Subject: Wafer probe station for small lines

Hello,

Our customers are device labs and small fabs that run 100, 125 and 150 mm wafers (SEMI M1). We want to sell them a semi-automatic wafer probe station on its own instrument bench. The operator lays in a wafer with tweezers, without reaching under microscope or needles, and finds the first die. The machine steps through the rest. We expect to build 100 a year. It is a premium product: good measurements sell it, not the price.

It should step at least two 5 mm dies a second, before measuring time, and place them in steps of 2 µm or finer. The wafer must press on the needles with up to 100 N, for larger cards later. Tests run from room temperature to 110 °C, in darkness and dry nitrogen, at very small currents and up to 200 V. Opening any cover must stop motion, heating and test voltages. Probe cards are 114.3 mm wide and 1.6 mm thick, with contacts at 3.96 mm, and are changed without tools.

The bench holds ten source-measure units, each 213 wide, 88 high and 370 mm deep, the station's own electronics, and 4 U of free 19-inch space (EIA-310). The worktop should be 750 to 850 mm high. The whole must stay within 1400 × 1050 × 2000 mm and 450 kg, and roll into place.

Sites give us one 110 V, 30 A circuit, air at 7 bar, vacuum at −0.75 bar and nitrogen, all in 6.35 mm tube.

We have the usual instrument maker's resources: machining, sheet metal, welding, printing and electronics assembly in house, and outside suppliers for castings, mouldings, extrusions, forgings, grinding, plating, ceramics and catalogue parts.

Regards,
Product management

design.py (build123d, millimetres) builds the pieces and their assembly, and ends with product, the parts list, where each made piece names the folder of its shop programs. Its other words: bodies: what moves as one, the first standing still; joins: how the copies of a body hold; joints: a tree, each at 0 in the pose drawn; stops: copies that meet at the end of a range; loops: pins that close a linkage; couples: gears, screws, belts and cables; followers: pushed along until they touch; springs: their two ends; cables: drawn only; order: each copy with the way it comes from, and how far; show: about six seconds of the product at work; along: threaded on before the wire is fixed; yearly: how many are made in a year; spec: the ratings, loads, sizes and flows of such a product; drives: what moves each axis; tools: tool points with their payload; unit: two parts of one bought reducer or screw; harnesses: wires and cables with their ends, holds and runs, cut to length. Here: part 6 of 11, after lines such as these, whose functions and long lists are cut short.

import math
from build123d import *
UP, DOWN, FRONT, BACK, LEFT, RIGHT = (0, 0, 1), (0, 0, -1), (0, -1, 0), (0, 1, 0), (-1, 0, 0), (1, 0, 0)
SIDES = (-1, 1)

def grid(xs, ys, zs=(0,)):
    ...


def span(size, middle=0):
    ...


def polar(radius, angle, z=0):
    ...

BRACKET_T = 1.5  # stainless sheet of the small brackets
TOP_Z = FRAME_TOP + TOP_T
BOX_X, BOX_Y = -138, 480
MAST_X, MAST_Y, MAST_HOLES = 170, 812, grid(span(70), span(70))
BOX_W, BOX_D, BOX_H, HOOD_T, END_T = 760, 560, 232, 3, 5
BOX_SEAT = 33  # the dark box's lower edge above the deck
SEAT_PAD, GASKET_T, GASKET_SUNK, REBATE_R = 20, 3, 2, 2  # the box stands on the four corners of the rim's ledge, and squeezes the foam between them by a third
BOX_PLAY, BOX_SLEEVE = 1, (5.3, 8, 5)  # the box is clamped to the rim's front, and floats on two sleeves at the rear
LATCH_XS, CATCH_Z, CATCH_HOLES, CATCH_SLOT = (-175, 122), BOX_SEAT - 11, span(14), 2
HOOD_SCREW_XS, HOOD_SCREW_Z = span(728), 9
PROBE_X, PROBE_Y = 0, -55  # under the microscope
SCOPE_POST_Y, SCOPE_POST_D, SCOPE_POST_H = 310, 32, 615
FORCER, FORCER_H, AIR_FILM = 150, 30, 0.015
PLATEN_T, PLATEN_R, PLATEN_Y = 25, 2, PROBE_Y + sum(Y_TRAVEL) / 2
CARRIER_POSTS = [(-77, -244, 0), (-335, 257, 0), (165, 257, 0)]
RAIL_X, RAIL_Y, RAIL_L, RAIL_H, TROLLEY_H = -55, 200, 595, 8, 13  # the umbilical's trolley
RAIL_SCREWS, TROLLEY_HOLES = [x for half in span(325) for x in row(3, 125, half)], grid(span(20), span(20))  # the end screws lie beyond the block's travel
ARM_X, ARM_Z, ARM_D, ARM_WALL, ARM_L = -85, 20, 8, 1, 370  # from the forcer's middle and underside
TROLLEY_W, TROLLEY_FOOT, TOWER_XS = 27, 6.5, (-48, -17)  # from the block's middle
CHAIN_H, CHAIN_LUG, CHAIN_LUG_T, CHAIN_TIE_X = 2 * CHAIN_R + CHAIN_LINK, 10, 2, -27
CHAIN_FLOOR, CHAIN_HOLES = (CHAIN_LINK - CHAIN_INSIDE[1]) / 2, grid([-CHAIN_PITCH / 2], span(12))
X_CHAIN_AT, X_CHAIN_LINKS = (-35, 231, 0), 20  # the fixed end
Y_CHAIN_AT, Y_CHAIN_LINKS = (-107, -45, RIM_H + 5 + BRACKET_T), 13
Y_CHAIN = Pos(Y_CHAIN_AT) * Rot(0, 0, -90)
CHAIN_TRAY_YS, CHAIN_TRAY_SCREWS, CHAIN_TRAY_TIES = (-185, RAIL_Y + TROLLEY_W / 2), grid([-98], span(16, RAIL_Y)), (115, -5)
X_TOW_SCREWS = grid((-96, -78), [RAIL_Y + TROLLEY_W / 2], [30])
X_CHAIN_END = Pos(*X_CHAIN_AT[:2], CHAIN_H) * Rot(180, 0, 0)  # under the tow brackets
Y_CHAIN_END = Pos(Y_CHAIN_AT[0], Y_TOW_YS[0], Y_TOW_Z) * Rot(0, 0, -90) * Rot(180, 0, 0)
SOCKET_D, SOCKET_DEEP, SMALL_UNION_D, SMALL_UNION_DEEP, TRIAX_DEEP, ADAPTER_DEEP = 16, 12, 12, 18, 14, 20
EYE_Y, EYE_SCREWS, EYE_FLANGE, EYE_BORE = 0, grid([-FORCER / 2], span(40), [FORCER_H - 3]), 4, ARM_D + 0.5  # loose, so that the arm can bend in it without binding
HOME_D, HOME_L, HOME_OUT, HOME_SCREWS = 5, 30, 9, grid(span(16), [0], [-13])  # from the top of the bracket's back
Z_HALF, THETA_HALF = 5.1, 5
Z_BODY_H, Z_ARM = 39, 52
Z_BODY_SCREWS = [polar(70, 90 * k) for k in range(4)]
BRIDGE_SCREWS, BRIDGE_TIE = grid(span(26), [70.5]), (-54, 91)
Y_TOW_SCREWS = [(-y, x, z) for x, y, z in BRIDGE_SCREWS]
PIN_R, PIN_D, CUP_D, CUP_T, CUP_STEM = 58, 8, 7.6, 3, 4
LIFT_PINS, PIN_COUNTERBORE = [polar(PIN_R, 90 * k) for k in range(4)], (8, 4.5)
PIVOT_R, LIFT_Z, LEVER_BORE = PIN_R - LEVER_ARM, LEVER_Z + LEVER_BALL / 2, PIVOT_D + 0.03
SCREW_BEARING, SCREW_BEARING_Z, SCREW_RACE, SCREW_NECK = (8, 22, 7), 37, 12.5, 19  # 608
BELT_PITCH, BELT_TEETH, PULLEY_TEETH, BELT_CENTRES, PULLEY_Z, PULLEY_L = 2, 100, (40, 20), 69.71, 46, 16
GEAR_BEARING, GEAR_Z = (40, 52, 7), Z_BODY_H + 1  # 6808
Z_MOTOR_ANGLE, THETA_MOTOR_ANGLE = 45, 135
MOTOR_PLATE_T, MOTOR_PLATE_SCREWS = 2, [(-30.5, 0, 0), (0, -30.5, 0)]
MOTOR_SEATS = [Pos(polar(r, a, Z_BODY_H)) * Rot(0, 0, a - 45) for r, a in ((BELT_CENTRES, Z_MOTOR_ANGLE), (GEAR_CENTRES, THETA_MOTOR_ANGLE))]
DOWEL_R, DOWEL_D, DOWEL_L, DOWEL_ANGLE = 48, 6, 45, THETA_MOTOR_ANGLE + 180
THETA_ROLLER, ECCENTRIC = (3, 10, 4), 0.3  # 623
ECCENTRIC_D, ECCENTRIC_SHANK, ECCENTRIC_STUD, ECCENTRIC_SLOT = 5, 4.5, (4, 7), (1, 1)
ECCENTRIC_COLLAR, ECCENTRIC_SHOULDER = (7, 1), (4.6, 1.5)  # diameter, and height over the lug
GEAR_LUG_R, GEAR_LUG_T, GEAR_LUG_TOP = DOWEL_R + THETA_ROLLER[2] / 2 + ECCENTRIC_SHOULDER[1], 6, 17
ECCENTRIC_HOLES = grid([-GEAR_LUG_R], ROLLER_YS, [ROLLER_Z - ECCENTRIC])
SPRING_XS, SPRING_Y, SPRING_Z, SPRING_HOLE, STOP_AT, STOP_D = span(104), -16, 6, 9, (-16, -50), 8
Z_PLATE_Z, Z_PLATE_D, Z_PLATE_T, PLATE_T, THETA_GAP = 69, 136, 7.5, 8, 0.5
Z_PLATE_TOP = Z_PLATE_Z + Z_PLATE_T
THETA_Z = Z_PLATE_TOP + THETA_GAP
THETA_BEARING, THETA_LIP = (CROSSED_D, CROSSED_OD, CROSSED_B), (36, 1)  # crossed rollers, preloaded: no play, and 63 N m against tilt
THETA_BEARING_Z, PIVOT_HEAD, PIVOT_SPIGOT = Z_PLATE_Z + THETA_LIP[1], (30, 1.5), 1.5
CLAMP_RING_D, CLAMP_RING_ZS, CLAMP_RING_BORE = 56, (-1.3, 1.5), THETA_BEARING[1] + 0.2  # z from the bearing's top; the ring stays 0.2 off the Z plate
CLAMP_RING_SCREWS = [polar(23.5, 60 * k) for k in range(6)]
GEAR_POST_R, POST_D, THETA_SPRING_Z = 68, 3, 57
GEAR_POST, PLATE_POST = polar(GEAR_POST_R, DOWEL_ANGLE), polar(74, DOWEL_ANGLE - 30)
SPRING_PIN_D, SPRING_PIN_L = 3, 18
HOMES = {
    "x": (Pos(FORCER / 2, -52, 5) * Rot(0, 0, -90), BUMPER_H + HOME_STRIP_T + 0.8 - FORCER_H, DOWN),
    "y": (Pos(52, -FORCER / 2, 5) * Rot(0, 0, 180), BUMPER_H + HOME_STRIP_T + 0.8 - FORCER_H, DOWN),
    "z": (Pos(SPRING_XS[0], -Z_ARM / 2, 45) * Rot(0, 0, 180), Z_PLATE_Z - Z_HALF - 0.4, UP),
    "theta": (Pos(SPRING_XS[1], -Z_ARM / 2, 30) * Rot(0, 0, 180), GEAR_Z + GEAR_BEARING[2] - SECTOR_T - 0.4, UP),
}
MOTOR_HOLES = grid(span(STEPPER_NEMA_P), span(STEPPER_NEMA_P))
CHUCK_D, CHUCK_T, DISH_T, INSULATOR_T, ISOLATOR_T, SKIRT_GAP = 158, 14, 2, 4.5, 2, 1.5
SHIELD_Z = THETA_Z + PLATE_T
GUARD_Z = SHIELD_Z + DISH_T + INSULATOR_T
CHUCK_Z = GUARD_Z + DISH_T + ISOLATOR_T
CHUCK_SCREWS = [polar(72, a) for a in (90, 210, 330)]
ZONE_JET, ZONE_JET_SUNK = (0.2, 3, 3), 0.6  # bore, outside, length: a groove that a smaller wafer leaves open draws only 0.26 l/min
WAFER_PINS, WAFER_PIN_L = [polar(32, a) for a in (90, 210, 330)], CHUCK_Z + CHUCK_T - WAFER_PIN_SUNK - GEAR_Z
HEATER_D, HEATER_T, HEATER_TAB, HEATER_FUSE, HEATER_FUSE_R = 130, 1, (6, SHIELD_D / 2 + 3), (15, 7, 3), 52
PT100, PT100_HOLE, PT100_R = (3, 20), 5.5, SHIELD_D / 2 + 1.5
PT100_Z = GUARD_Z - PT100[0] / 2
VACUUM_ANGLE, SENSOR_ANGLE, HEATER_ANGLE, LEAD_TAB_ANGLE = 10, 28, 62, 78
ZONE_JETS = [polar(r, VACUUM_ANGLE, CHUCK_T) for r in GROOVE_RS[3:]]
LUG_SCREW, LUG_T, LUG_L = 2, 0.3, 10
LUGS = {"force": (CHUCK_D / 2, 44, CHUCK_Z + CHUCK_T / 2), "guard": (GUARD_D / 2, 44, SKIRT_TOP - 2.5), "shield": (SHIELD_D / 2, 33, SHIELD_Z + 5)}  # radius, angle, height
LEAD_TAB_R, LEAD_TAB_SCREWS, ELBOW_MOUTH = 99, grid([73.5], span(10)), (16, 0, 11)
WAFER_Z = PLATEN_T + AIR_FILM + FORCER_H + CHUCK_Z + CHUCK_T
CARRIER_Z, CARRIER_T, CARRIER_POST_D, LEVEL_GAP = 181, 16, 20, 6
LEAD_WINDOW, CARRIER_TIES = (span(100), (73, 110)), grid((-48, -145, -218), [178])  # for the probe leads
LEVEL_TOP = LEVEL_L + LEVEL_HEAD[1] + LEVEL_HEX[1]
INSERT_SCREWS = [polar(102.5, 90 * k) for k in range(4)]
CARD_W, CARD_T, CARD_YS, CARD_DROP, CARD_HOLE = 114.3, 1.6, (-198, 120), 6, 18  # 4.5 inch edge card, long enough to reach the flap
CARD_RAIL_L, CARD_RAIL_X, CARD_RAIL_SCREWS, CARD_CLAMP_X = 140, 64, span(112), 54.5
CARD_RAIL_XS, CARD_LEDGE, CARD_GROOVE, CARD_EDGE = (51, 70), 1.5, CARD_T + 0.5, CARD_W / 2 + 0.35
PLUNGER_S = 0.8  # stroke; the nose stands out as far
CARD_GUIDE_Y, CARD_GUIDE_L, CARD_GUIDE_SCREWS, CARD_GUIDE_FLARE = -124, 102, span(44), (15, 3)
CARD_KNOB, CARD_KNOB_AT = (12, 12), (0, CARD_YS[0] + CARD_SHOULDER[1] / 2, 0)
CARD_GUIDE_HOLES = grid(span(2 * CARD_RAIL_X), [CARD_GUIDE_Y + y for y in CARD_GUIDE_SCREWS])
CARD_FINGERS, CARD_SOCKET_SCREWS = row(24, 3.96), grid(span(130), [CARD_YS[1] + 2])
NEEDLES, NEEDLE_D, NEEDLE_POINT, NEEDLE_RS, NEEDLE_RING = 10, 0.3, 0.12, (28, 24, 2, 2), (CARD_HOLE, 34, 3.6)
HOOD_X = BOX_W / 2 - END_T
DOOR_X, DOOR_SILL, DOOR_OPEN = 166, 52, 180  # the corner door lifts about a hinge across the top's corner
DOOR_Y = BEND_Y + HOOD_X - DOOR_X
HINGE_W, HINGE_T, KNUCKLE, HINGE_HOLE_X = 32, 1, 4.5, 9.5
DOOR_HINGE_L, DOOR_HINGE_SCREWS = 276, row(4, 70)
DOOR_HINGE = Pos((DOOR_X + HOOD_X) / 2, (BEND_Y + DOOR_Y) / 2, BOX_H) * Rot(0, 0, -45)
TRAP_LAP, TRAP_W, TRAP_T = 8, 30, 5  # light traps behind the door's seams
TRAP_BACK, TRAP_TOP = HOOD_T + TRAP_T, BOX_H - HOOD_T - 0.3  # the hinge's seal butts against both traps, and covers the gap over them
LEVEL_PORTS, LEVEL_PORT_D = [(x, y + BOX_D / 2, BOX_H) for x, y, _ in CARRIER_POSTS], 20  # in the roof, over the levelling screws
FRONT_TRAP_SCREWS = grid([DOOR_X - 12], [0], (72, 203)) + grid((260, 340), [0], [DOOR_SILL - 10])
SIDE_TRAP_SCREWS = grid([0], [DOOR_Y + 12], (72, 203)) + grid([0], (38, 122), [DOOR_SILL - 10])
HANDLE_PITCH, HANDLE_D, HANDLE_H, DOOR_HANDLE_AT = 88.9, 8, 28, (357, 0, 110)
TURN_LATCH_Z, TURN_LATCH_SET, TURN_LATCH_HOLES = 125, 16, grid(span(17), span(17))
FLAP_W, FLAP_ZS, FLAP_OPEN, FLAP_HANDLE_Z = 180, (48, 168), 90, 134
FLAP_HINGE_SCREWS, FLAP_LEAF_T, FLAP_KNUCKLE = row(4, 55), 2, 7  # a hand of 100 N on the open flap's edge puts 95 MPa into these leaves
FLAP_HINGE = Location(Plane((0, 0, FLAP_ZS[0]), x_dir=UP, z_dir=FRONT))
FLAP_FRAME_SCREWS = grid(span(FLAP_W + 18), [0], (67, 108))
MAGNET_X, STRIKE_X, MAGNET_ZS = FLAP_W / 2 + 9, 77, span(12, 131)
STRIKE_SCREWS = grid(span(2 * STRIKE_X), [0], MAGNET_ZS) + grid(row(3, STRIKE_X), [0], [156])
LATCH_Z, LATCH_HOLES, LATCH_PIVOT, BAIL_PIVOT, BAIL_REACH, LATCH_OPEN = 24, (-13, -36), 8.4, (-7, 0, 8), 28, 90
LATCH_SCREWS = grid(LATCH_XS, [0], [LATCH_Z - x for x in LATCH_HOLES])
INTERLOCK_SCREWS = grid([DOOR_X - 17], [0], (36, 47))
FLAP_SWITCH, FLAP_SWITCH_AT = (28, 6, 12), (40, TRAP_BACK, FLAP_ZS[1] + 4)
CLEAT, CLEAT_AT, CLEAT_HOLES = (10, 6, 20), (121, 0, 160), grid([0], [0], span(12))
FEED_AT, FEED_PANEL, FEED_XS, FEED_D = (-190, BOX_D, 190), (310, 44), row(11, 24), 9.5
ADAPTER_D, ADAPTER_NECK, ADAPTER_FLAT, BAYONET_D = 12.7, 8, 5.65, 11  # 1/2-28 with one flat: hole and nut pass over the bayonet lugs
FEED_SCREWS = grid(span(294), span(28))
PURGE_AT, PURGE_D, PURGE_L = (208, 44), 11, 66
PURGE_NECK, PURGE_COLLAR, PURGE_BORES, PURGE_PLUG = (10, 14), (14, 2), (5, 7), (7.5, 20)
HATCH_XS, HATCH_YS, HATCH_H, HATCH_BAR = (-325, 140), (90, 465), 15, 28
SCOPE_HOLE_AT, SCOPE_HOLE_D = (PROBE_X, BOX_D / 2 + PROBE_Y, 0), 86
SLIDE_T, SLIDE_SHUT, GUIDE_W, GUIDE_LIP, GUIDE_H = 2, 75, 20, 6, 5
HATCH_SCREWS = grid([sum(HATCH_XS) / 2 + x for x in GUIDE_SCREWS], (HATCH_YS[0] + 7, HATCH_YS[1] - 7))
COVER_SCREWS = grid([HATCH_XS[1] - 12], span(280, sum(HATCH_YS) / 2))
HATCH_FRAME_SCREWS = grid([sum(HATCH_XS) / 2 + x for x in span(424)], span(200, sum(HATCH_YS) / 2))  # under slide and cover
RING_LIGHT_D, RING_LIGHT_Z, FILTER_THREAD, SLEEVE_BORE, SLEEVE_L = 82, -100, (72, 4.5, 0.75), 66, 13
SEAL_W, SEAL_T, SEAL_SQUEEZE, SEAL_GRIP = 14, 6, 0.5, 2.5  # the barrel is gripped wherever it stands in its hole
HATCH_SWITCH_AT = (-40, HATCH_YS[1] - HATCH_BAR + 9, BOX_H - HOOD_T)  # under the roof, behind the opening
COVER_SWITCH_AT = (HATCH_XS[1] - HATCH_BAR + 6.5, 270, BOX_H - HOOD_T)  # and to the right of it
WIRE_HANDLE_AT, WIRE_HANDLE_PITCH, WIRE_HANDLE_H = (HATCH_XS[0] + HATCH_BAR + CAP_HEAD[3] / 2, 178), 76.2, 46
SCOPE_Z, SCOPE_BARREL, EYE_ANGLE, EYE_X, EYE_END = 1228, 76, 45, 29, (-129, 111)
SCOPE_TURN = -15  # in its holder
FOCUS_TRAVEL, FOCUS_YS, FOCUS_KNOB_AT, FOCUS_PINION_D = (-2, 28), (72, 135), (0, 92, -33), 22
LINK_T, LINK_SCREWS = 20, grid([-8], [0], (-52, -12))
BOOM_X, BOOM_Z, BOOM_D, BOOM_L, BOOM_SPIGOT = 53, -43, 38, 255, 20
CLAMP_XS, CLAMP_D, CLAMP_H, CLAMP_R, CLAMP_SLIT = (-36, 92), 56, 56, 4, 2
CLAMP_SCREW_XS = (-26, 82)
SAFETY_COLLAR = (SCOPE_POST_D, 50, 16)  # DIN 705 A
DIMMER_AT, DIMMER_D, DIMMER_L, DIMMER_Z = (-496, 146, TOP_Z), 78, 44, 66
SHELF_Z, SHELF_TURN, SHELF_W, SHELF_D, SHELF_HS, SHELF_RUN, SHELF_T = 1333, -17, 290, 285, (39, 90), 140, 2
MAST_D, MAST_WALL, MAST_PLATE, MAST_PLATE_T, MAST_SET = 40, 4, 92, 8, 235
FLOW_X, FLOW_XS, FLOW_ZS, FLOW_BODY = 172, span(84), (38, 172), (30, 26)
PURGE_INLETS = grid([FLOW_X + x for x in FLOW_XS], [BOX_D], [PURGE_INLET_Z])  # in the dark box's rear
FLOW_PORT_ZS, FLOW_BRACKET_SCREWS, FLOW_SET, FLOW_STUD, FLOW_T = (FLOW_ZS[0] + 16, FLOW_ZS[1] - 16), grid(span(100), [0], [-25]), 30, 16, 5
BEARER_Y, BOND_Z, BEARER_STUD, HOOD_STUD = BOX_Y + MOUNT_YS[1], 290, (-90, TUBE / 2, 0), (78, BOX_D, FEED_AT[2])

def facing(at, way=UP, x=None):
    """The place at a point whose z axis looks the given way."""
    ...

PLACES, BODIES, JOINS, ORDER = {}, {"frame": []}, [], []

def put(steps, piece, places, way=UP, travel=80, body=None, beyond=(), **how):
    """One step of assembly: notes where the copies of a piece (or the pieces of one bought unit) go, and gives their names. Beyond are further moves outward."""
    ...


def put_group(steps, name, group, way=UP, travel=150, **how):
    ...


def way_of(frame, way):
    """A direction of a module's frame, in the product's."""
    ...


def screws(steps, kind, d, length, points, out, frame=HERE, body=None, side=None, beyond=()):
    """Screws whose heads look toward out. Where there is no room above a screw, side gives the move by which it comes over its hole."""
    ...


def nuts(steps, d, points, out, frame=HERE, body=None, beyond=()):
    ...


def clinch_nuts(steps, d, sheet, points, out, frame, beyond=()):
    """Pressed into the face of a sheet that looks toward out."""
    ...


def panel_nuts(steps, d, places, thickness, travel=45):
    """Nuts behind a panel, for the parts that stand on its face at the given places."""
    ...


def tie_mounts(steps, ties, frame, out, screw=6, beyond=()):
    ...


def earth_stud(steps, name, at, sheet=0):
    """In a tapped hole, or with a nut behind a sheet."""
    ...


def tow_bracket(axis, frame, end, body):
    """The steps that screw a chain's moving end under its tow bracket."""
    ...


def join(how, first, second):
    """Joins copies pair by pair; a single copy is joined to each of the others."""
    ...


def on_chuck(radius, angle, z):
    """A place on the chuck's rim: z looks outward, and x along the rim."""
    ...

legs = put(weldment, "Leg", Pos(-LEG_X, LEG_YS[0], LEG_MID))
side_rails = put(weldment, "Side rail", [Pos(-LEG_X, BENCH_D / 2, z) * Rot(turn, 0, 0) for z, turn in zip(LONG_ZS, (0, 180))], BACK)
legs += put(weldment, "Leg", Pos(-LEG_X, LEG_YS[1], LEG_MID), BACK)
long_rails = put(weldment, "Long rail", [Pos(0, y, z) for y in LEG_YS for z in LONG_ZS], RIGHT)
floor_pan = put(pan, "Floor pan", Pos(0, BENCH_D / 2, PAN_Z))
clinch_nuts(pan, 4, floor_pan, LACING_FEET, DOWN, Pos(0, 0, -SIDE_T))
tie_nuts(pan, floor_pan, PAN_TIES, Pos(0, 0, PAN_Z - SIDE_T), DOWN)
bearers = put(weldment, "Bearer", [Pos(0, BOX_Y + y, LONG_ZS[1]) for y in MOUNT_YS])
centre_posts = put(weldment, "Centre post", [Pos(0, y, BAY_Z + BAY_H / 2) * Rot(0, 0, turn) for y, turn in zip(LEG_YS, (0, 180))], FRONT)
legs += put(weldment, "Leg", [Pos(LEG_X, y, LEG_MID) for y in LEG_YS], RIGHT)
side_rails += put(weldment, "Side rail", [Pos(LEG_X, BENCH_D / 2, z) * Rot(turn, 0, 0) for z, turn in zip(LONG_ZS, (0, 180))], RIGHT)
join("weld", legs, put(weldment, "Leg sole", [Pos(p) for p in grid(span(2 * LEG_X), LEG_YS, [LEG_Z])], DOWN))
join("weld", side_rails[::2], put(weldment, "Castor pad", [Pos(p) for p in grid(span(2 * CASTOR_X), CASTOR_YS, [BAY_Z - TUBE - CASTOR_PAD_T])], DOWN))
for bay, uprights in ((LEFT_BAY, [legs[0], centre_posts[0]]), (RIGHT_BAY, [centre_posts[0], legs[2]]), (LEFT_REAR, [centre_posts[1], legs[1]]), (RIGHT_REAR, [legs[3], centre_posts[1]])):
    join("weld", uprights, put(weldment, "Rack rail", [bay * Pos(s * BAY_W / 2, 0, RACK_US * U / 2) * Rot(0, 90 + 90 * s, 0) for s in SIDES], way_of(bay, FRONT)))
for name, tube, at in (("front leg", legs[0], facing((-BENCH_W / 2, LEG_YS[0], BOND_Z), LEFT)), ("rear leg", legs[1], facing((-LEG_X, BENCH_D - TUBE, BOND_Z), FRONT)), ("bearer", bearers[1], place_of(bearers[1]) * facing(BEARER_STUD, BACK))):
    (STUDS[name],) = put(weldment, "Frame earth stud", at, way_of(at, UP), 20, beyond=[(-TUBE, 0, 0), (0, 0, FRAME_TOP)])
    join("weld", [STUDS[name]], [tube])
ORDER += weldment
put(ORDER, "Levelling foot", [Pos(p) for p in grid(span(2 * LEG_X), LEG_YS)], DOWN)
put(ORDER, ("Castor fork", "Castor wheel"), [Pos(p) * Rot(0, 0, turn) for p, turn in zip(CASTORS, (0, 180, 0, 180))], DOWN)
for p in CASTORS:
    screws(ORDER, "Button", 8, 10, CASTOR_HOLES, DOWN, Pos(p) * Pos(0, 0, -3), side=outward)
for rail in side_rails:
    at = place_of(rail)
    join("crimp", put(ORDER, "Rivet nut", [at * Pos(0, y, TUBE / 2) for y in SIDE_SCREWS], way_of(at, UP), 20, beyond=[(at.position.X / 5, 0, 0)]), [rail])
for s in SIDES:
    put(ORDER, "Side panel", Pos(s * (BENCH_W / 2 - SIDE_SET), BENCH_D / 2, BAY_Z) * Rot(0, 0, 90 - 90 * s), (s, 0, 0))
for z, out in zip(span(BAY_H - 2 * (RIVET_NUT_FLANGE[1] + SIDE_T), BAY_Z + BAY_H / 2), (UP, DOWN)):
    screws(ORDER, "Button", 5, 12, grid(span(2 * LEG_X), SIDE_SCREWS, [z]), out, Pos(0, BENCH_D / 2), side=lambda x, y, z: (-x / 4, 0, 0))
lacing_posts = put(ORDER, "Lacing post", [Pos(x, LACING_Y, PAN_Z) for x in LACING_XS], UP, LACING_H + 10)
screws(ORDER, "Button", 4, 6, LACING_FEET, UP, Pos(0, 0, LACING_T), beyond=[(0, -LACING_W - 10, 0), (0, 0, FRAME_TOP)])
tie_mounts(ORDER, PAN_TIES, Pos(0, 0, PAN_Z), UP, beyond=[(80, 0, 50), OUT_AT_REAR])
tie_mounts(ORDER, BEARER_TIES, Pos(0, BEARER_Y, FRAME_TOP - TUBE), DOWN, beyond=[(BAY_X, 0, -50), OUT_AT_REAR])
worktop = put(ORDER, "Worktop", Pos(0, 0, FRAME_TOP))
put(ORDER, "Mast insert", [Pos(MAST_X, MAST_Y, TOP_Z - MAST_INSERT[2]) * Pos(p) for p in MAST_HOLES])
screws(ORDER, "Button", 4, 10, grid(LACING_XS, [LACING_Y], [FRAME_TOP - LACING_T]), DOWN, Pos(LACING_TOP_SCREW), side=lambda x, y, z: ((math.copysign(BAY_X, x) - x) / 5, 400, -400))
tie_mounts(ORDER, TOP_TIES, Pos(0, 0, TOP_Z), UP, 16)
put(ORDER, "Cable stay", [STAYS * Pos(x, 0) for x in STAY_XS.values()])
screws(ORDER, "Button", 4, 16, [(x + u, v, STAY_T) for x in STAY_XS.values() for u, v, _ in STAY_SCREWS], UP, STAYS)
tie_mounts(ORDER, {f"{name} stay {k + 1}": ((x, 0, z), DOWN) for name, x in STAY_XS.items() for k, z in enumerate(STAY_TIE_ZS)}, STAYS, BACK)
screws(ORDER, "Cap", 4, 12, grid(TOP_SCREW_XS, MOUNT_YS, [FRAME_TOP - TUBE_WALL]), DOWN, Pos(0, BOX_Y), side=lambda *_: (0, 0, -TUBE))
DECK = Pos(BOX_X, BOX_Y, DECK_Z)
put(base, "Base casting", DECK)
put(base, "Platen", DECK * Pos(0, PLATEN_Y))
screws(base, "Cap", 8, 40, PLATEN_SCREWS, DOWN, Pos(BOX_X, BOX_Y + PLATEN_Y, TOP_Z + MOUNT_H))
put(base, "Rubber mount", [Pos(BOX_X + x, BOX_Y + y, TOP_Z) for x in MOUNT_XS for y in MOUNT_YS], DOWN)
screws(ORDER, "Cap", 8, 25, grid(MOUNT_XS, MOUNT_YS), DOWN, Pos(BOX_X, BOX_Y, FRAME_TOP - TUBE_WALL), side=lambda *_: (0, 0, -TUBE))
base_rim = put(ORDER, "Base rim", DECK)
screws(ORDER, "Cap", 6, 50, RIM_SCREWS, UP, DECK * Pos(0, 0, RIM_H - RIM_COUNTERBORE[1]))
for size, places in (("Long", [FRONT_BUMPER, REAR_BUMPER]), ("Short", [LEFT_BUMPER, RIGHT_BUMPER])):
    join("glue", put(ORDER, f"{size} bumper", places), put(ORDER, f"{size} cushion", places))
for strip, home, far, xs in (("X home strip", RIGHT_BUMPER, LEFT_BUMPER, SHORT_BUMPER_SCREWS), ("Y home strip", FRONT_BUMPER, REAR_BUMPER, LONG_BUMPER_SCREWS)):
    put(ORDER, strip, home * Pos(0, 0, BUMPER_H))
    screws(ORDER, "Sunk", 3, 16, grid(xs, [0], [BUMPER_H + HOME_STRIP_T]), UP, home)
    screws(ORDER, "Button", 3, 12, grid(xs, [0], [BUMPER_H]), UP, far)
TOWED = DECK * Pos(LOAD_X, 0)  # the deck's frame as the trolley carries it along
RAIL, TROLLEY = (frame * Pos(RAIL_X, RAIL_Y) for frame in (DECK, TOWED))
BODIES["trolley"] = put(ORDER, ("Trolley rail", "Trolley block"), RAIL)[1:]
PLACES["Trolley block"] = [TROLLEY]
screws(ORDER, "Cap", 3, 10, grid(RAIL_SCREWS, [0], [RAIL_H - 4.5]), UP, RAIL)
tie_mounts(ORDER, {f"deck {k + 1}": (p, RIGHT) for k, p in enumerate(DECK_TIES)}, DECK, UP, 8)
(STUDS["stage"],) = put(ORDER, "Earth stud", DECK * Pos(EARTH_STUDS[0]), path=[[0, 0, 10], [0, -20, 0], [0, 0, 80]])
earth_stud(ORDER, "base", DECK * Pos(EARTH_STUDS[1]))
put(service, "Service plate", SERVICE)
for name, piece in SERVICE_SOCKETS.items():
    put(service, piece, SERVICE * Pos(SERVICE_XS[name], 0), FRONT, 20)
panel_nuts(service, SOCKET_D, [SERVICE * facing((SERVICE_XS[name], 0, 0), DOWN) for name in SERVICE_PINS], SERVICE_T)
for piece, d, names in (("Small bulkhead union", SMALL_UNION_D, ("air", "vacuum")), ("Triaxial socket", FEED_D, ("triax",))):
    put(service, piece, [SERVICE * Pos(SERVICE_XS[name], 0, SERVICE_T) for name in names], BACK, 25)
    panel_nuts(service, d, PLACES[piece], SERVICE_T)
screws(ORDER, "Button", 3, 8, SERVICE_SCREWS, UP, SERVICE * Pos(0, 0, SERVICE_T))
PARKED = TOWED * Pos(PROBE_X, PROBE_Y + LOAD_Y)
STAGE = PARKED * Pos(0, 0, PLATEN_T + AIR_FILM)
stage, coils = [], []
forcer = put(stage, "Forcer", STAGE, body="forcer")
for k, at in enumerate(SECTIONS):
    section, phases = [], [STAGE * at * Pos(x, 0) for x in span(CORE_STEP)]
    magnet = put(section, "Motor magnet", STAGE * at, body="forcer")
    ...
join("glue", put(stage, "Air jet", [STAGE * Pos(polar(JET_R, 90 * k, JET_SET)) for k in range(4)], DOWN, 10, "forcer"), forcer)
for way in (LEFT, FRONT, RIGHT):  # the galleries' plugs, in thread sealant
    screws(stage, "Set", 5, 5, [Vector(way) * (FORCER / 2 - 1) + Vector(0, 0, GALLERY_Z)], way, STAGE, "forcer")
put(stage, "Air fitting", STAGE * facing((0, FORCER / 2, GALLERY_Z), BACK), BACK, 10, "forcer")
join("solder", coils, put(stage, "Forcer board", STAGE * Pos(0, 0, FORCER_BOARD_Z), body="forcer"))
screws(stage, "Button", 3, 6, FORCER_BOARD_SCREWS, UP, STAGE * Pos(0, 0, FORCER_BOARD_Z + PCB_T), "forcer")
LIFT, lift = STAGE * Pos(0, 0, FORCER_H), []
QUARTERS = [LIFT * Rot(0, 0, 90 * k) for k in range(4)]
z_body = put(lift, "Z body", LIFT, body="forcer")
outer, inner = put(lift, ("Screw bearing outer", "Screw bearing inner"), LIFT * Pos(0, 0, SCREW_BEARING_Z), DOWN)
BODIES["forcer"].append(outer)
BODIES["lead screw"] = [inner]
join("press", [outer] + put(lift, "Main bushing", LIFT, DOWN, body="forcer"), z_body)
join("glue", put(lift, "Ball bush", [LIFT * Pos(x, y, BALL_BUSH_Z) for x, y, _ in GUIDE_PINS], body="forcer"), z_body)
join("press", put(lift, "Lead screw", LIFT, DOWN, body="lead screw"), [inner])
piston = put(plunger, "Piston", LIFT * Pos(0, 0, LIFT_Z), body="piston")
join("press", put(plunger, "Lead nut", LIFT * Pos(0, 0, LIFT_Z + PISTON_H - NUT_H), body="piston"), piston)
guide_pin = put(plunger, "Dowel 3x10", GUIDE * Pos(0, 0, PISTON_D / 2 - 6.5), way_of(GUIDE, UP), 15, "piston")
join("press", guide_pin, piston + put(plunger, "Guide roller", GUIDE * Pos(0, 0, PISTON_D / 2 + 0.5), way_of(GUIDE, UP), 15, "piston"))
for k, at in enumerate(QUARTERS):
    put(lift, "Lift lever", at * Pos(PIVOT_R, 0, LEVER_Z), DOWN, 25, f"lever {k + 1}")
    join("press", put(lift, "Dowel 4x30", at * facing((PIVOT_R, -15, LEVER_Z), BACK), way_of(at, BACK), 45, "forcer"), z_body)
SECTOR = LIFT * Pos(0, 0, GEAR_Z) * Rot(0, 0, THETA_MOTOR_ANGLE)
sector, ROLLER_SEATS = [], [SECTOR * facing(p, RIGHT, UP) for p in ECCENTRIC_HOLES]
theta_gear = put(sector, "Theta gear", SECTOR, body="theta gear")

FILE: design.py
inner, outer = put(sector, ("Gear bearing inner", "Gear bearing outer"), SECTOR)
BODIES["forcer"].append(inner)
BODIES["theta gear"].append(outer)
join("glue", [outer], theta_gear)  # both lie on a surface plate while the compound sets
eccentrics = put(sector, "Eccentric pin", ROLLER_SEATS, way_of(SECTOR, RIGHT), 15, "theta gear")
nuts(sector, ECCENTRIC_STUD[0], ECCENTRIC_HOLES, LEFT, SECTOR * Pos(-GEAR_LUG_T, 0), "theta gear")
join("glue", put(sector, "Theta roller", [at * Pos(ECCENTRIC, 0, ECCENTRIC_SHOULDER[1]) for at in ROLLER_SEATS], way_of(SECTOR, RIGHT), 10, "theta gear"), eccentrics)
put(sector, "Short spring post", LIFT * Pos(GEAR_POST) * Pos(0, 0, GEAR_Z + GEAR_BEARING[2]), body="theta gear")
put_group(lift, "theta gear", sector, UP, 80)
join("glue", [inner], z_body)
join("glue", put(lift, "Wafer pin", [LIFT * Pos(x, y, GEAR_Z) for x, y, _ in WAFER_PINS], body="theta gear"), theta_gear)  # set level against a gauge
put(lift, "Pulley spacer", LIFT * Pos(0, 0, SCREW_BEARING_Z + SCREW_BEARING[2]), body="lead screw")
put(lift, "Screw pulley", LIFT * Pos(0, 0, PULLEY_Z) * Rot(0, 0, 180), body="lead screw")
screws(lift, "Set", 4, 5, [(0, -8.5, PULLEY_Z + 3.5)], FRONT, LIFT, "lead screw")
for seat, body, wheel, z, screw_z in zip(MOTOR_SEATS, ("z rotor", "theta rotor"), ("Motor pulley", "Theta pinion"), (PULLEY_Z, GEAR_Z + 3), (3.5, 8.5)):
    drive, at = [], LIFT * seat
    put(drive, "Motor plate", at, body="forcer")
    motor = Pos(at.position) * Rot(0, 0, 180)  # its leads point to the rear
    *case, shaft = put(drive, ("Stepper caps", "Stepper stator", "Stepper leads", "Stepper shaft"), motor, DOWN)
    BODIES["forcer"] += case
    BODIES[body] = [shaft]
    screws(drive, "Button", 3, 6, MOTOR_HOLES, UP, at * Pos(0, 0, MOTOR_PLATE_T), "forcer")
    put(drive, wheel, motor * Pos(0, 0, z - Z_BODY_H), body=body)
    screws(drive, "Set", 3, 5, [(0, 7, z - Z_BODY_H + screw_z)], BACK, motor, body)
    put_group(lift, body, drive, path=[way_of(at, (20, 20, 0)), [0, 0, 80]])
    screws(lift, "Button", 4, 10, MOTOR_PLATE_SCREWS, UP, at * Pos(0, 0, MOTOR_PLATE_T), "forcer")
put(lift, "Z belt", LIFT * Pos(0, 0, PULLEY_Z + 11.5) * Rot(0, 0, Z_MOTOR_ANGLE), body="forcer", in_place="wound")  # slipped over the pulleys before the motor plate is tightened
join("press", put(lift, "Dowel 3x18", [LIFT * facing((x, -Z_ARM / 2, SPRING_Z), BACK) for x in SPRING_XS], FRONT, 60, "forcer"), z_body)
put(lift, "Stop rod", LIFT * Pos(*STOP_AT, Z_HALF), DOWN, body="z plate")
put_group(stage, "z body", lift)
screws(stage, "Cap", 4, 45, Z_BODY_SCREWS, UP, LIFT * Pos(0, 0, Z_BODY_H), "forcer")
put(stage, "Cable bridge", LIFT * Pos(0, 0, Z_BODY_H), BACK, 40, "forcer")
screws(stage, "Button", 3, 6, BRIDGE_SCREWS, UP, LIFT * Pos(0, 0, Z_BODY_H + BRACKET_T), "forcer")

# Each home sensor is set to its gap between two nuts
for axis, (seat, face, way) in HOMES.items():
    sensor, at = [], LIFT * seat
    put(sensor, "Sensor bracket", at, body="forcer")
    put(sensor, "Home sensor", at * facing((0, HOME_OUT, face - seat.position.Z), way), UP, HOME_L, "forcer")
    for z, out in ((0, UP), (-BRACKET_T, DOWN)):
        put(sensor, "Panel nut M5", at * facing((0, HOME_OUT, z), out, RIGHT), out, HOME_L, "forcer")
    put_group(stage, f"{axis} home", sensor, way_of(at, BACK), 60)
    screws(stage, "Button", 3, 6, HOME_SCREWS, BACK, at * Pos(0, BRACKET_T), "forcer")

# Z plate on its four pins, theta plate and chuck
table = []
z_plate = put(table, "Z plate", LIFT * Pos(0, 0, Z_PLATE_Z), body="z plate")
lift_pins = put(table, "Lift pin", [at * Pos(PIN_R, 0, LIFT_Z + CUP_T) for at in QUARTERS], DOWN, body="z plate")
screws(table, "Cap", 4, 12, LIFT_PINS, UP, LIFT * Pos(0, 0, Z_PLATE_TOP - PIN_COUNTERBORE[1]), "z plate")
join("glue", put(table, "Lift cup", [at * Pos(PIN_R, 0, LIFT_Z) for at in QUARTERS], DOWN, body="z plate"), lift_pins)
outer, inner = put(table, ("Theta bearing outer", "Theta bearing inner"), LIFT * Pos(0, 0, THETA_BEARING_Z))
BODIES["z plate"].append(outer)
BODIES["chuck"] = [inner]
CLAMP_RING = LIFT * Pos(0, 0, THETA_BEARING_Z + THETA_BEARING[2])
put(table, "Clamp ring", CLAMP_RING, body="z plate")
screws(table, "Sunk", 3, 8, CLAMP_RING_SCREWS, UP, CLAMP_RING * Pos(0, 0, CLAMP_RING_ZS[1]), "z plate")
put(table, "Theta pivot", LIFT * Pos(0, 0, THETA_BEARING_Z), DOWN, body="chuck")
put_group(stage, "z plate", table)
screws(stage, "Sunk", 4, 16, [(*STOP_AT, Z_PLATE_TOP)], UP, LIFT, "z plate")
put(stage, "Z spring", [LIFT * Pos(x, SPRING_Y, SPRING_Z + 1.5) for x in SPRING_XS], body="forcer")
for s in SIDES:
    join("press", put(stage, "Dowel 3x18", LIFT * facing((s * (SPRING_XS[1] - SPRING_PIN_L / 2), SPRING_Y, Z_PLATE_Z + Z_PLATE_T / 2), (s, 0, 0)), (s, 0, 0), 30, "z plate"), z_plate)
put_group(stage, "y tow", tow_bracket("Y", LIFT, Y_CHAIN_END, "forcer"), LEFT, 40)
screws(stage, "Button", 3, 6, Y_TOW_SCREWS, UP, LIFT * Pos(0, 0, Z_BODY_H + BRACKET_T), "forcer")
LEAD_TAB, turntable = LIFT * Pos(0, 0, THETA_Z) * Rot(0, 0, LEAD_TAB_ANGLE), []
theta_plate = put(turntable, "Theta plate", LIFT * Pos(0, 0, THETA_Z), body="chuck")
join("press", put(turntable, "Dowel 6x45", LIFT * Pos(polar(DOWEL_R, DOWEL_ANGLE, SHIELD_Z - DOWEL_L)), DOWN, 20, "chuck"), theta_plate)  # into the loose plate, on its back under the press
put(turntable, "Long spring post", LIFT * Pos(0, 0, THETA_Z) * facing(PLATE_POST, DOWN), DOWN, 20, "chuck")
put(turntable, "Lead tab", LEAD_TAB, DOWN, body="chuck")
screws(turntable, "Button", 3, 8, LEAD_TAB_SCREWS, DOWN, LEAD_TAB * Pos(0, 0, -BRACKET_T), "chuck")
put_group(stage, "theta plate", turntable)
screws(stage, "Sunk", 5, 16, [(0, 0, SHIELD_Z)], UP, LIFT, "chuck")
THETA_SPRING = LIFT * Pos(0, 0, THETA_SPRING_Z) * facing(GEAR_POST, Vector(PLATE_POST) - Vector(GEAR_POST)) * Pos(0, 0, POST_D / 2)
put(stage, "Theta spring", THETA_SPRING, way_of(Rot(0, 0, 90) * THETA_SPRING, UP), 40, "theta gear")  # once the eccentrics are set and locked
put(stage, "Chuck shield", LIFT * Pos(0, 0, SHIELD_Z), body="chuck")
put(stage, "Chuck insulator", [LIFT * Pos(x, y, SHIELD_Z + DISH_T) for x, y, _ in CHUCK_SCREWS], body="chuck")
heater = put(stage, "Chuck heater", LIFT * Pos(0, 0, GUARD_Z - HEATER_T), body="chuck")
guard = put(stage, "Chuck guard", LIFT * Pos(0, 0, GUARD_Z), body="chuck")
join("glue", heater, guard)
put(stage, "Chuck isolator", LIFT * Pos(0, 0, GUARD_Z + DISH_T), body="chuck")
chuck_top = []
chuck = put(chuck_top, "Chuck", LIFT * Pos(0, 0, CHUCK_Z), body="chuck")
join("press", put(chuck_top, "Zone jet", [LIFT * Pos(0, 0, CHUCK_Z - ZONE_JET_SUNK - ZONE_JET[2]) * Pos(p) for p in ZONE_JETS], UP, 10, "chuck"), chuck)
put_group(stage, "chuck", chuck_top, UP, 80)
for x, y, _ in CHUCK_SCREWS:
    put(stage, "Insulating screw", LIFT * facing((x, y, THETA_Z), DOWN), body="chuck", path=[[0, 0, -26], [x, y, 0]])
ELBOW = on_chuck(CHUCK_D / 2, VACUUM_ANGLE, CHUCK_Z + CHUCK_T / 2)
put(stage, "Vacuum elbow", ELBOW, way_of(ELBOW, UP), 12, "chuck")
for lug in LUGS.values():
    put(stage, "Solder tag", on_chuck(*lug), polar(1, lug[1]), 12, "chuck")
    screws(stage, "Cap", LUG_SCREW, 3, [(0, 0, LUG_T)], UP, on_chuck(*lug), "chuck")
join("glue", put(stage, "Chuck sensor", LIFT * facing(polar(PT100_R, SENSOR_ANGLE, PT100_Z), polar(-1, SENSOR_ANGLE), UP), polar(1, SENSOR_ANGLE), 40, "chuck"), guard)
put_group(ORDER, "stage", stage)

# The umbilical's arm, between trolley and forcer
arm = []
put(arm, "Trolley bracket", TROLLEY * Pos(0, 0, TROLLEY_H), body="trolley")
put(arm, "Umbilical arm", TOWED * facing((PROBE_X + ARM_X, RAIL_Y + TROLLEY_W / 2, PLATEN_T + ARM_Z), FRONT), FRONT, 35, "trolley")
screws(arm, "Set", 4, 5, [(PROBE_X + ARM_X + ARM_D / 2 + 5, RAIL_Y, PLATEN_T + ARM_Z)], RIGHT, TOWED, "trolley")
put(arm, "Tow eye", STAGE * Pos(-FORCER / 2, EYE_Y), FRONT, 150, "forcer")
put_group(ORDER, "umbilical arm", arm, path=[[-50, 0, 0], [0, 0, 200]])
screws(ORDER, "Cap", 3, 10, TROLLEY_HOLES, UP, TROLLEY * Pos(0, 0, TROLLEY_H + TROLLEY_FOOT), "trolley")
screws(ORDER, "Cap", 3, 8, EYE_SCREWS, LEFT, STAGE * Pos(-EYE_FLANGE, 0), "forcer", side=lambda *_: (-60, 0, 60))

FROM_LEFT = [[-60, 0, 0], [0, 0, 150]]
put(ORDER, "Chain tray", TOWED, UP, 0.5, "trolley", FROM_LEFT)
screws(ORDER, "Button", 3, 6, CHAIN_TRAY_SCREWS, UP, TOWED * Pos(0, 0, Y_CHAIN_AT[2]), "trolley")
put(ORDER, "Y chain", TOWED * Y_CHAIN, FRONT, CHAIN_LUG, "trolley", FROM_LEFT)
screws(ORDER, "Sunk", 3, 6, CHAIN_HOLES, UP, TOWED * Y_CHAIN * Pos(0, 0, CHAIN_FLOOR), "trolley")
nuts(ORDER, 3, CHAIN_HOLES, DOWN, TOWED * Y_CHAIN * Pos(0, 0, -BRACKET_T), "trolley", FROM_LEFT)
put(ORDER, "X chain", DECK * Pos(X_CHAIN_AT), UP, 180)
screws(ORDER, "Sunk", 3, 8, CHAIN_HOLES, UP, DECK * Pos(X_CHAIN_AT) * Pos(0, 0, CHAIN_FLOOR))
put_group(ORDER, "x tow", tow_bracket("X", TOWED, X_CHAIN_END, "trolley"), path=FROM_LEFT)
screws(ORDER, "Button", 3, 6, X_TOW_SCREWS, BACK, TOWED * Pos(0, BRACKET_T), "trolley")

# Ring carrier
CARRIER = DECK * Pos(0, 0, CARRIER_Z)
INSERT = CARRIER * Pos(PROBE_X, PROBE_Y)
CARD = INSERT * Pos(0, 0, -CARD_DROP)
put(ORDER, "Carrier post", [DECK * Pos(p) for p in CARRIER_POSTS])
carrier, card = [], []
put(carrier, "Ring carrier", CARRIER)
put(carrier, "Levelling screw", [CARRIER * Pos(x, y, -LEVEL_GAP) for x, y, _ in CARRIER_POSTS])
put(carrier, "Insert ring", INSERT)
screws(carrier, "Button", 4, 12, INSERT_SCREWS, UP, INSERT * Pos(0, 0, CARRIER_T))
put(carrier, "Card rail", [INSERT * Rot(0, 0, turn) for turn in (0, 180)], DOWN)
screws(carrier, "Cap", 3, 22, grid(span(2 * CARD_RAIL_X), CARD_RAIL_SCREWS, [CARRIER_T]), UP, INSERT)
put(carrier, "Card guide", [INSERT * Pos(0, CARD_GUIDE_Y) * Rot(0, 0, turn) for turn in (0, 180)], DOWN)
screws(carrier, "Cap", 3, 22, CARD_GUIDE_HOLES, UP, INSERT * Pos(0, 0, CARRIER_T))
card_socket = put(carrier, "Card socket", CARD, DOWN)
screws(carrier, "Cap", 3, 22, CARD_SOCKET_SCREWS, UP, INSERT * Pos(0, 0, CARRIER_T))
tie_mounts(carrier, {f"carrier {k + 1}": (p, RIGHT) for k, p in enumerate(CARRIER_TIES)}, CARRIER * Pos(0, 0, CARRIER_T), UP, 8)
probe_card = put(card, "Probe card", CARD)
join("solder", put(card, "Probe needle", [CARD * Rot(0, 0, 360 * k / NEEDLES) for k in range(NEEDLES)], DOWN, 20), probe_card)
join("glue", put(card, "Needle ring", CARD, in_place="poured"), probe_card)
put(card, "Card knob", CARD * facing(CARD_KNOB_AT, DOWN), DOWN, 20)
screws(card, "Button", 3, 8, [CARD_KNOB_AT], UP, CARD * Pos(0, 0, CARD_T))
put_group(carrier, "probe card", card, FRONT, 330)
join("press", probe_card, card_socket)  # pushed in between the socket's two rows of contacts
put(carrier, ("Ball plunger body", "Ball plunger ball"), [CARD * facing((x, 0, CARD_GROOVE), DOWN) for x in span(2 * CARD_CLAMP_X)], UP, 30)  # set once, in thread locker: cards slide in and out under them
PLACES["Ball plunger ball"] = [at * Pos(0, 0, CARD_GROOVE - CARD_T - PLUNGER_S) for at in PLACES["Ball plunger body"]]  # the card pushes each ball in by 0.3, where it presses with 6 N
put_group(ORDER, "ring carrier", carrier)
screws(ORDER, "Cap", 6, 50, CARRIER_POSTS, UP, CARRIER * Pos(0, 0, LEVEL_TOP - LEVEL_GAP))
join("rests", put(ORDER, "Wafer", PARKED * Pos(0, 0, WAFER_Z), body="chuck"), chuck)  # in use, vacuum holds it, and in the lower half of the stroke it lies on the wafer pins

# Dark box
BOX, box = DECK * Pos(0, -BOX_D / 2, BOX_SEAT), []
hood = put(box, "Hood", BOX)
join("weld", put(box, "Left wall", BOX, LEFT) + put(box, "Right wall", BOX, RIGHT), hood)  # TIG, light-tight
FEED, FLOW = BOX * facing(FEED_AT, BACK, LEFT), BOX * Pos(FLOW_X, BOX_D, BOX_H)
for points, inward, frame in ((LATCH_SCREWS, BACK, BOX), (HATCH_SCREWS + HATCH_FRAME_SCREWS, DOWN, BOX * Pos(0, 0, BOX_H)), (FEED_SCREWS, DOWN, FEED), (FLOW_BRACKET_SCREWS, FRONT, FLOW)):
    clinch_nuts(box, 4, hood, points, inward, frame * Pos(Vector(inward) * HOOD_T))
put(box, "Front trap", BOX, BACK, 20)
screws(box, "Button", 4, 8, FRONT_TRAP_SCREWS, FRONT, BOX)

put(box, "Side trap", BOX * Pos(HOOD_X, 0), LEFT, 20)
screws(box, "Button", 4, 10, SIDE_TRAP_SCREWS, RIGHT, BOX * Pos(BOX_W / 2, 0))
put(box, "Door switch", BOX * Pos(DOOR_X - 17, TRAP_BACK, 41.5), BACK, 20)
screws(box, "Button", 4, 16, INTERLOCK_SCREWS, FRONT, BOX)
flap_frame = put(box, "Flap frame", BOX, BACK, 20)
screws(box, "Button", 4, 8, FLAP_FRAME_SCREWS, FRONT, BOX)
join("glue", put(box, "Flap switch", BOX * Pos(FLAP_SWITCH_AT), BACK, 20), flap_frame)
put(box, "Lead cleat", BOX * Pos(CLEAT_AT) * Pos(0, HOOD_T), BACK, 20)
screws(box, "Button", 3, 8, CLEAT_HOLES, FRONT, BOX * Pos(CLEAT_AT))
join("glue", put(box, "Hatch switch", BOX * Pos(HATCH_SWITCH_AT) * Rot(-90, 0, 0), DOWN, 20), hood)
join("glue", put(box, "Hatch switch", BOX * Pos(COVER_SWITCH_AT) * Rot(0, 0, 90) * Rot(-90, 0, 0), DOWN, 20), hood)  # for the screwed cover
put(box, "Magnetic catch", [BOX * Pos(s * MAGNET_X, TRAP_BACK, sum(MAGNET_ZS) / 2) * Rot(0, 90 - 90 * s, 0) for s in SIDES], BACK, 20)
screws(box, "Button", 4, 16, grid(span(2 * MAGNET_X), [0], MAGNET_ZS), FRONT, BOX)
put(box, "Feedthrough panel", FEED, BACK)
screws(box, "Button", 4, 8, FEED_SCREWS, UP, FEED * Pos(0, 0, HOOD_T))
ADAPTERS = [FEED * Pos(x, 0, HOOD_T) for x in FEED_XS[1:]]
put(box, "Triaxial adapter", ADAPTERS, BACK)
panel_nuts(box, ADAPTER_D, ADAPTERS, HOOD_T)
put(box, "Interlock socket", FEED * Pos(FEED_XS[0], 0), FRONT, 20)
panel_nuts(box, SOCKET_D, [FEED * facing((FEED_XS[0], 0, 0), DOWN)], HOOD_T)
PURGE = BOX * facing((BOX_W / 2, *PURGE_AT), RIGHT)
purge_pipe = put(box, "Purge pipe", PURGE, RIGHT)
join("press", put(box, "Purge plug", PURGE * Pos(0, 0, PURGE_L - PURGE_PLUG[1] - 5), RIGHT), purge_pipe)
panel_nuts(box, PURGE_NECK[0], [PURGE], END_T + TRAP_T)
INLETS = [BOX * facing(p, BACK) for p in PURGE_INLETS]
put(box, "Small bulkhead union", INLETS, BACK, 25)
panel_nuts(box, SMALL_UNION_D, INLETS, HOOD_T)
earth_stud(box, "hood", BOX * facing(HOOD_STUD, BACK), HOOD_T)
join("glue", put(box, "Hinge seal", BOX * DOOR_HINGE * Pos(0, 0, -HOOD_T), DOWN, 20), hood)

flap = []
put(flap, "Flap", BOX, body="flap")
strike = put(flap, "Flap strike", BOX, BACK, body="flap")
screws(flap, "Button", 4, 8, STRIKE_SCREWS, FRONT, BOX, "flap")
join("glue", put(flap, "Door magnet", BOX * Pos(FLAP_SWITCH_AT) * Pos(0, 0, -17), BACK, body="flap"), strike)
put(flap, "Bow handle", BOX * facing((0, 0, FLAP_HANDLE_Z), FRONT, RIGHT), FRONT, body="flap")
screws(flap, "Button", 4, 10, grid(span(HANDLE_PITCH), [HOOD_T], [FLAP_HANDLE_Z]), BACK, BOX, "flap")
put_group(box, "flap", flap, FRONT)
BODIES["flap"] += put(box, ("Flap hinge fixed leaf", "Flap hinge moving leaf"), BOX * FLAP_HINGE, FRONT)[1:]
for s, body in zip(SIDES, (None, "flap")):
    screws(box, "Button", 3, 5, grid([s * HINGE_HOLE_X], FLAP_HINGE_SCREWS, [FLAP_LEAF_T]), UP, BOX * FLAP_HINGE, body)

door = []
join("weld", put(door, "Door skin", BOX, body="door"), put(door, "Door side", BOX, RIGHT, body="door"))
put(door, "Bow handle", BOX * facing(DOOR_HANDLE_AT, FRONT, UP), FRONT, body="door")
screws(door, "Button", 4, 10, grid([0], [HOOD_T], span(HANDLE_PITCH)), BACK, BOX * Pos(DOOR_HANDLE_AT), "door")
join("glue", put(door, "Door magnet", BOX * Pos(DOOR_X + 22, HOOD_T, DOOR_SILL + 15), BACK, body="door"), ["Door skin-1"])
put_group(box, "door", door, polar(1, -45))
BODIES["door"] += put(box, ("Door hinge fixed leaf", "Door hinge moving leaf"), BOX * DOOR_HINGE)[1:]
for s, body in zip(SIDES, (None, "door")):
    screws(box, "Sunk", 3, 8, grid([s * HINGE_HOLE_X], DOOR_HINGE_SCREWS, [HINGE_T]), UP, BOX * DOOR_HINGE, body)
    nuts(box, 3, grid([s * HINGE_HOLE_X], DOOR_HINGE_SCREWS, [-HOOD_T]), DOWN, BOX * DOOR_HINGE, body)
join("glue", put(box, "Door buffer", BOX * DOOR_HINGE * facing((-115, 0, 0), DOWN)), hood)

TURN_LATCHES = {"front knob": BOX * facing((DOOR_X - TURN_LATCH_SET, 0, TURN_LATCH_Z), FRONT, RIGHT), "side knob": BOX * facing((BOX_W / 2, DOOR_Y + TURN_LATCH_SET, TURN_LATCH_Z), RIGHT, FRONT)}
for (body, at), length in zip(TURN_LATCHES.items(), (8, 10)):
    BODIES[body] = put(box, ("Turn latch base", "Turn latch lever", "Turn latch knob"), at, way_of(at, UP))[1:]
    screws(box, "Button", 3, length, TURN_LATCH_HOLES, UP, at * Pos(0, 0, 2), side=lambda x, y, z: (0, 2 * y, 0))
LATCHES = [BOX * facing((x, 0, LATCH_Z), FRONT, DOWN) for x in LATCH_XS]

HATCH, hatch_cover, slide = BOX * Pos(0, 0, BOX_H + HATCH_H), [], []
put(box, "Hatch frame", BOX * Pos(0, 0, BOX_H))
screws(box, "Sunk", 4, 20, HATCH_FRAME_SCREWS, UP, HATCH)
for size, points in (("Long", grid([0], span(BOX_D - HOOD_T))), ("Short", grid(span(BOX_W - END_T), [0]))):
    join("glue", put(ORDER, f"{size} box gasket", [DECK * Pos(x, y, BOX_SEAT - GASKET_SUNK) for x, y, _ in points]), base_rim)
put_group(ORDER, "dark box", box, UP, 260)
join("snap", put(ORDER, "Port plug", [BOX * Pos(p) for p in LEVEL_PORTS], UP, 20), hood)  # the carrier is levelled through these ports, with the hatch shut and the microscope in place

# The probe leads are plugged through the open frame (409 x 319). For service, guides, slide and cover come off from above, and the box stays on.
SEAL = HATCH * Pos(SCOPE_HOLE_AT) * Pos(0, 0, -SEAL_T / 2)
join("glue", put(hatch_cover, "Hatch cover", HATCH), put(hatch_cover, "Hatch seal", SEAL, DOWN, 20))
join("glue", put(hatch_cover, "Door magnet", HATCH * Pos(HATCH_XS[1] - HATCH_BAR - 8, COVER_SWITCH_AT[1], -5) * Rot(0, 0, -90), DOWN, 20), ["Hatch cover-1"])
put_group(ORDER, "hatch cover", hatch_cover)
screws(ORDER, "Button", 4, 8, COVER_SCREWS, UP, HATCH * Pos(0, 0, SLIDE_T))
hatch_slide = put(slide, "Hatch slide", HATCH, body="hatch")
join("glue", put(slide, "Hatch seal", SEAL * Pos(-SLIDE_SHUT, 0) * Rot(0, 180, 0), DOWN, 20, "hatch"), hatch_slide)
join("glue", put(slide, "Door magnet", HATCH * Pos(HATCH_SWITCH_AT[0] - SLIDE_SHUT, HATCH_YS[1] - HATCH_BAR - 8, -5), DOWN, 20, "hatch"), hatch_slide)
put(slide, "Wire handle", HATCH * Pos(*WIRE_HANDLE_AT, SLIDE_T) * Rot(0, 0, 90), body="hatch")
screws(slide, "Cap", 3, 10, grid([0], span(WIRE_HANDLE_PITCH)), DOWN, HATCH * Pos(*WIRE_HANDLE_AT), "hatch")
put_group(ORDER, "hatch slide", slide)
put(ORDER, "Hatch guide", [HATCH * Pos(sum(HATCH_XS) / 2, y) * Rot(0, 0, turn) for y, turn in zip(HATCH_YS, (0, 180))])
screws(ORDER, "Sunk", 4, 25, HATCH_SCREWS, UP, HATCH * Pos(0, 0, GUIDE_H))
RIM_REAR = BOX_D - HOOD_T - BOX_PLAY
put(ORDER, "Box sleeve", [BOX * facing((x, RIM_REAR, HOOD_SCREW_Z), BACK) for x in HOOD_SCREW_XS], BACK)
for y, out in ((0, FRONT), (RIM_REAR + BOX_SLEEVE[2], BACK)):
    screws(ORDER, "Button", 5, 12, grid(HOOD_SCREW_XS, [y], [HOOD_SCREW_Z]), out, BOX)
for k, (x, at) in enumerate(zip(LATCH_XS, LATCHES)):
    hook = DECK * facing((x, -BOX_D / 2, CATCH_Z), FRONT, DOWN)
    put(ORDER, "Latch hook", hook, FRONT)
    screws(ORDER, "Button", 4, 10, grid([0], CATCH_HOLES, [1.2]), UP, hook)
    _, lever, bail = put(ORDER, ("Latch base", "Latch lever", "Latch bail"), at, path=[[0, 0, -4], [0, -40, 0]])
    BODIES[f"latch {k + 1}"], BODIES[f"bail {k + 1}"] = [lever], [bail]
    screws(ORDER, "Button", 4, 8, grid(LATCH_HOLES, [0], [1.2]), UP, at)

# Microscope
SCOPE = Pos(BOX_X + PROBE_X, BOX_Y + PROBE_Y, SCOPE_Z)
CLAMP = SCOPE * Pos(0, SCOPE_POST_Y - PROBE_Y, BOOM_Z)
LINK = SCOPE * Pos(0, FOCUS_YS[1])
scope_post = put(ORDER, "Microscope post", DECK * Pos(PROBE_X, SCOPE_POST_Y))
COLLAR = CLAMP * Pos(0, 0, -(CLAMP_H + SAFETY_COLLAR[2]) / 2)
put(ORDER, "Safety collar", COLLAR, UP, 340)
screws(ORDER, "Set", 8, 10, [(0.02 - SCOPE_POST_D / 2 - 10, 0, 0)], LEFT, COLLAR)
head = []
cross_clamp = put(head, "Cross clamp", CLAMP)
boom = put(head, "Boom", LINK * facing((BOOM_X, LINK_T, BOOM_Z), BACK), FRONT, 100)
screws(head, "Cap", 6, 45, [(CLAMP_SCREW_XS[1], 0, CLAMP_H / 2)], UP, CLAMP)
put(head, "Boom link", LINK, FRONT)
put(head, "Boom washer", LINK * facing((BOOM_X, 0, BOOM_Z), FRONT), FRONT)
screws(head, "Cap", 10, 30, [(BOOM_X, -2.5, BOOM_Z)], FRONT, LINK)
_, focus_slide, focus_knobs = put(head, ("Focus block", "Focus slide", "Focus knobs"), SCOPE, FRONT)
BODIES["microscope"], BODIES["focus knobs"] = [focus_slide], [focus_knobs]
screws(head, "Cap", 6, 30, LINK_SCREWS, BACK, LINK * Pos(0, LINK_T))
put(head, ("Microscope body", "Microscope eyepieces"), SCOPE * Rot(0, 0, SCOPE_TURN), UP, 120, "microscope")
screws(head, "Set", 4, 10, [(0.05 - SCOPE_BARREL / 2 - 10, 0, -12)], LEFT, SCOPE, "microscope")
put(head, "Ring light", SCOPE, DOWN, body="microscope")
put(head, "Light sleeve", SCOPE * facing((0, 0, RING_LIGHT_Z), DOWN), DOWN, body="microscope")
put_group(ORDER, "microscope", head, UP, 340)

screws(ORDER, "Cap", 6, 45, [(CLAMP_SCREW_XS[0], CLAMP_D / 2, 0)], BACK, CLAMP)
join("clamp", cross_clamp, scope_post + boom)
join("rests", put(ORDER, ("Dimmer case", "Dimmer knob"), Pos(DIMMER_AT), FRONT)[:1], worktop)

# Flow meters
flow = []
put(flow, "Flow bracket", FLOW)
put(flow, ("Flow meter body", "Flow meter knob"), [FLOW * Pos(x, FLOW_SET) for x in FLOW_XS], FRONT)
panel_nuts(flow, 10, [FLOW * facing(p, FRONT) for p in grid(FLOW_XS, [FLOW_SET], FLOW_PORT_ZS)], FLOW_T)
put_group(ORDER, "flow meters", flow, BACK)
screws(ORDER, "Button", 4, 10, FLOW_BRACKET_SCREWS, BACK, FLOW * Pos(0, FLOW_T))

# Monitor post, shelf and monitor
MAST, mast = Pos(MAST_X, MAST_Y, TOP_Z), []
MAST_TOP = Pos(MAST_X, MAST_Y, SHELF_Z) * Rot(0, 0, SHELF_TURN)
SHELF = MAST_TOP * Pos(0, -MAST_SET)
plates = put(mast, "Mast plate", MAST)
tube = put(mast, "Mast", MAST * Pos(0, 0, MAST_PLATE_T))
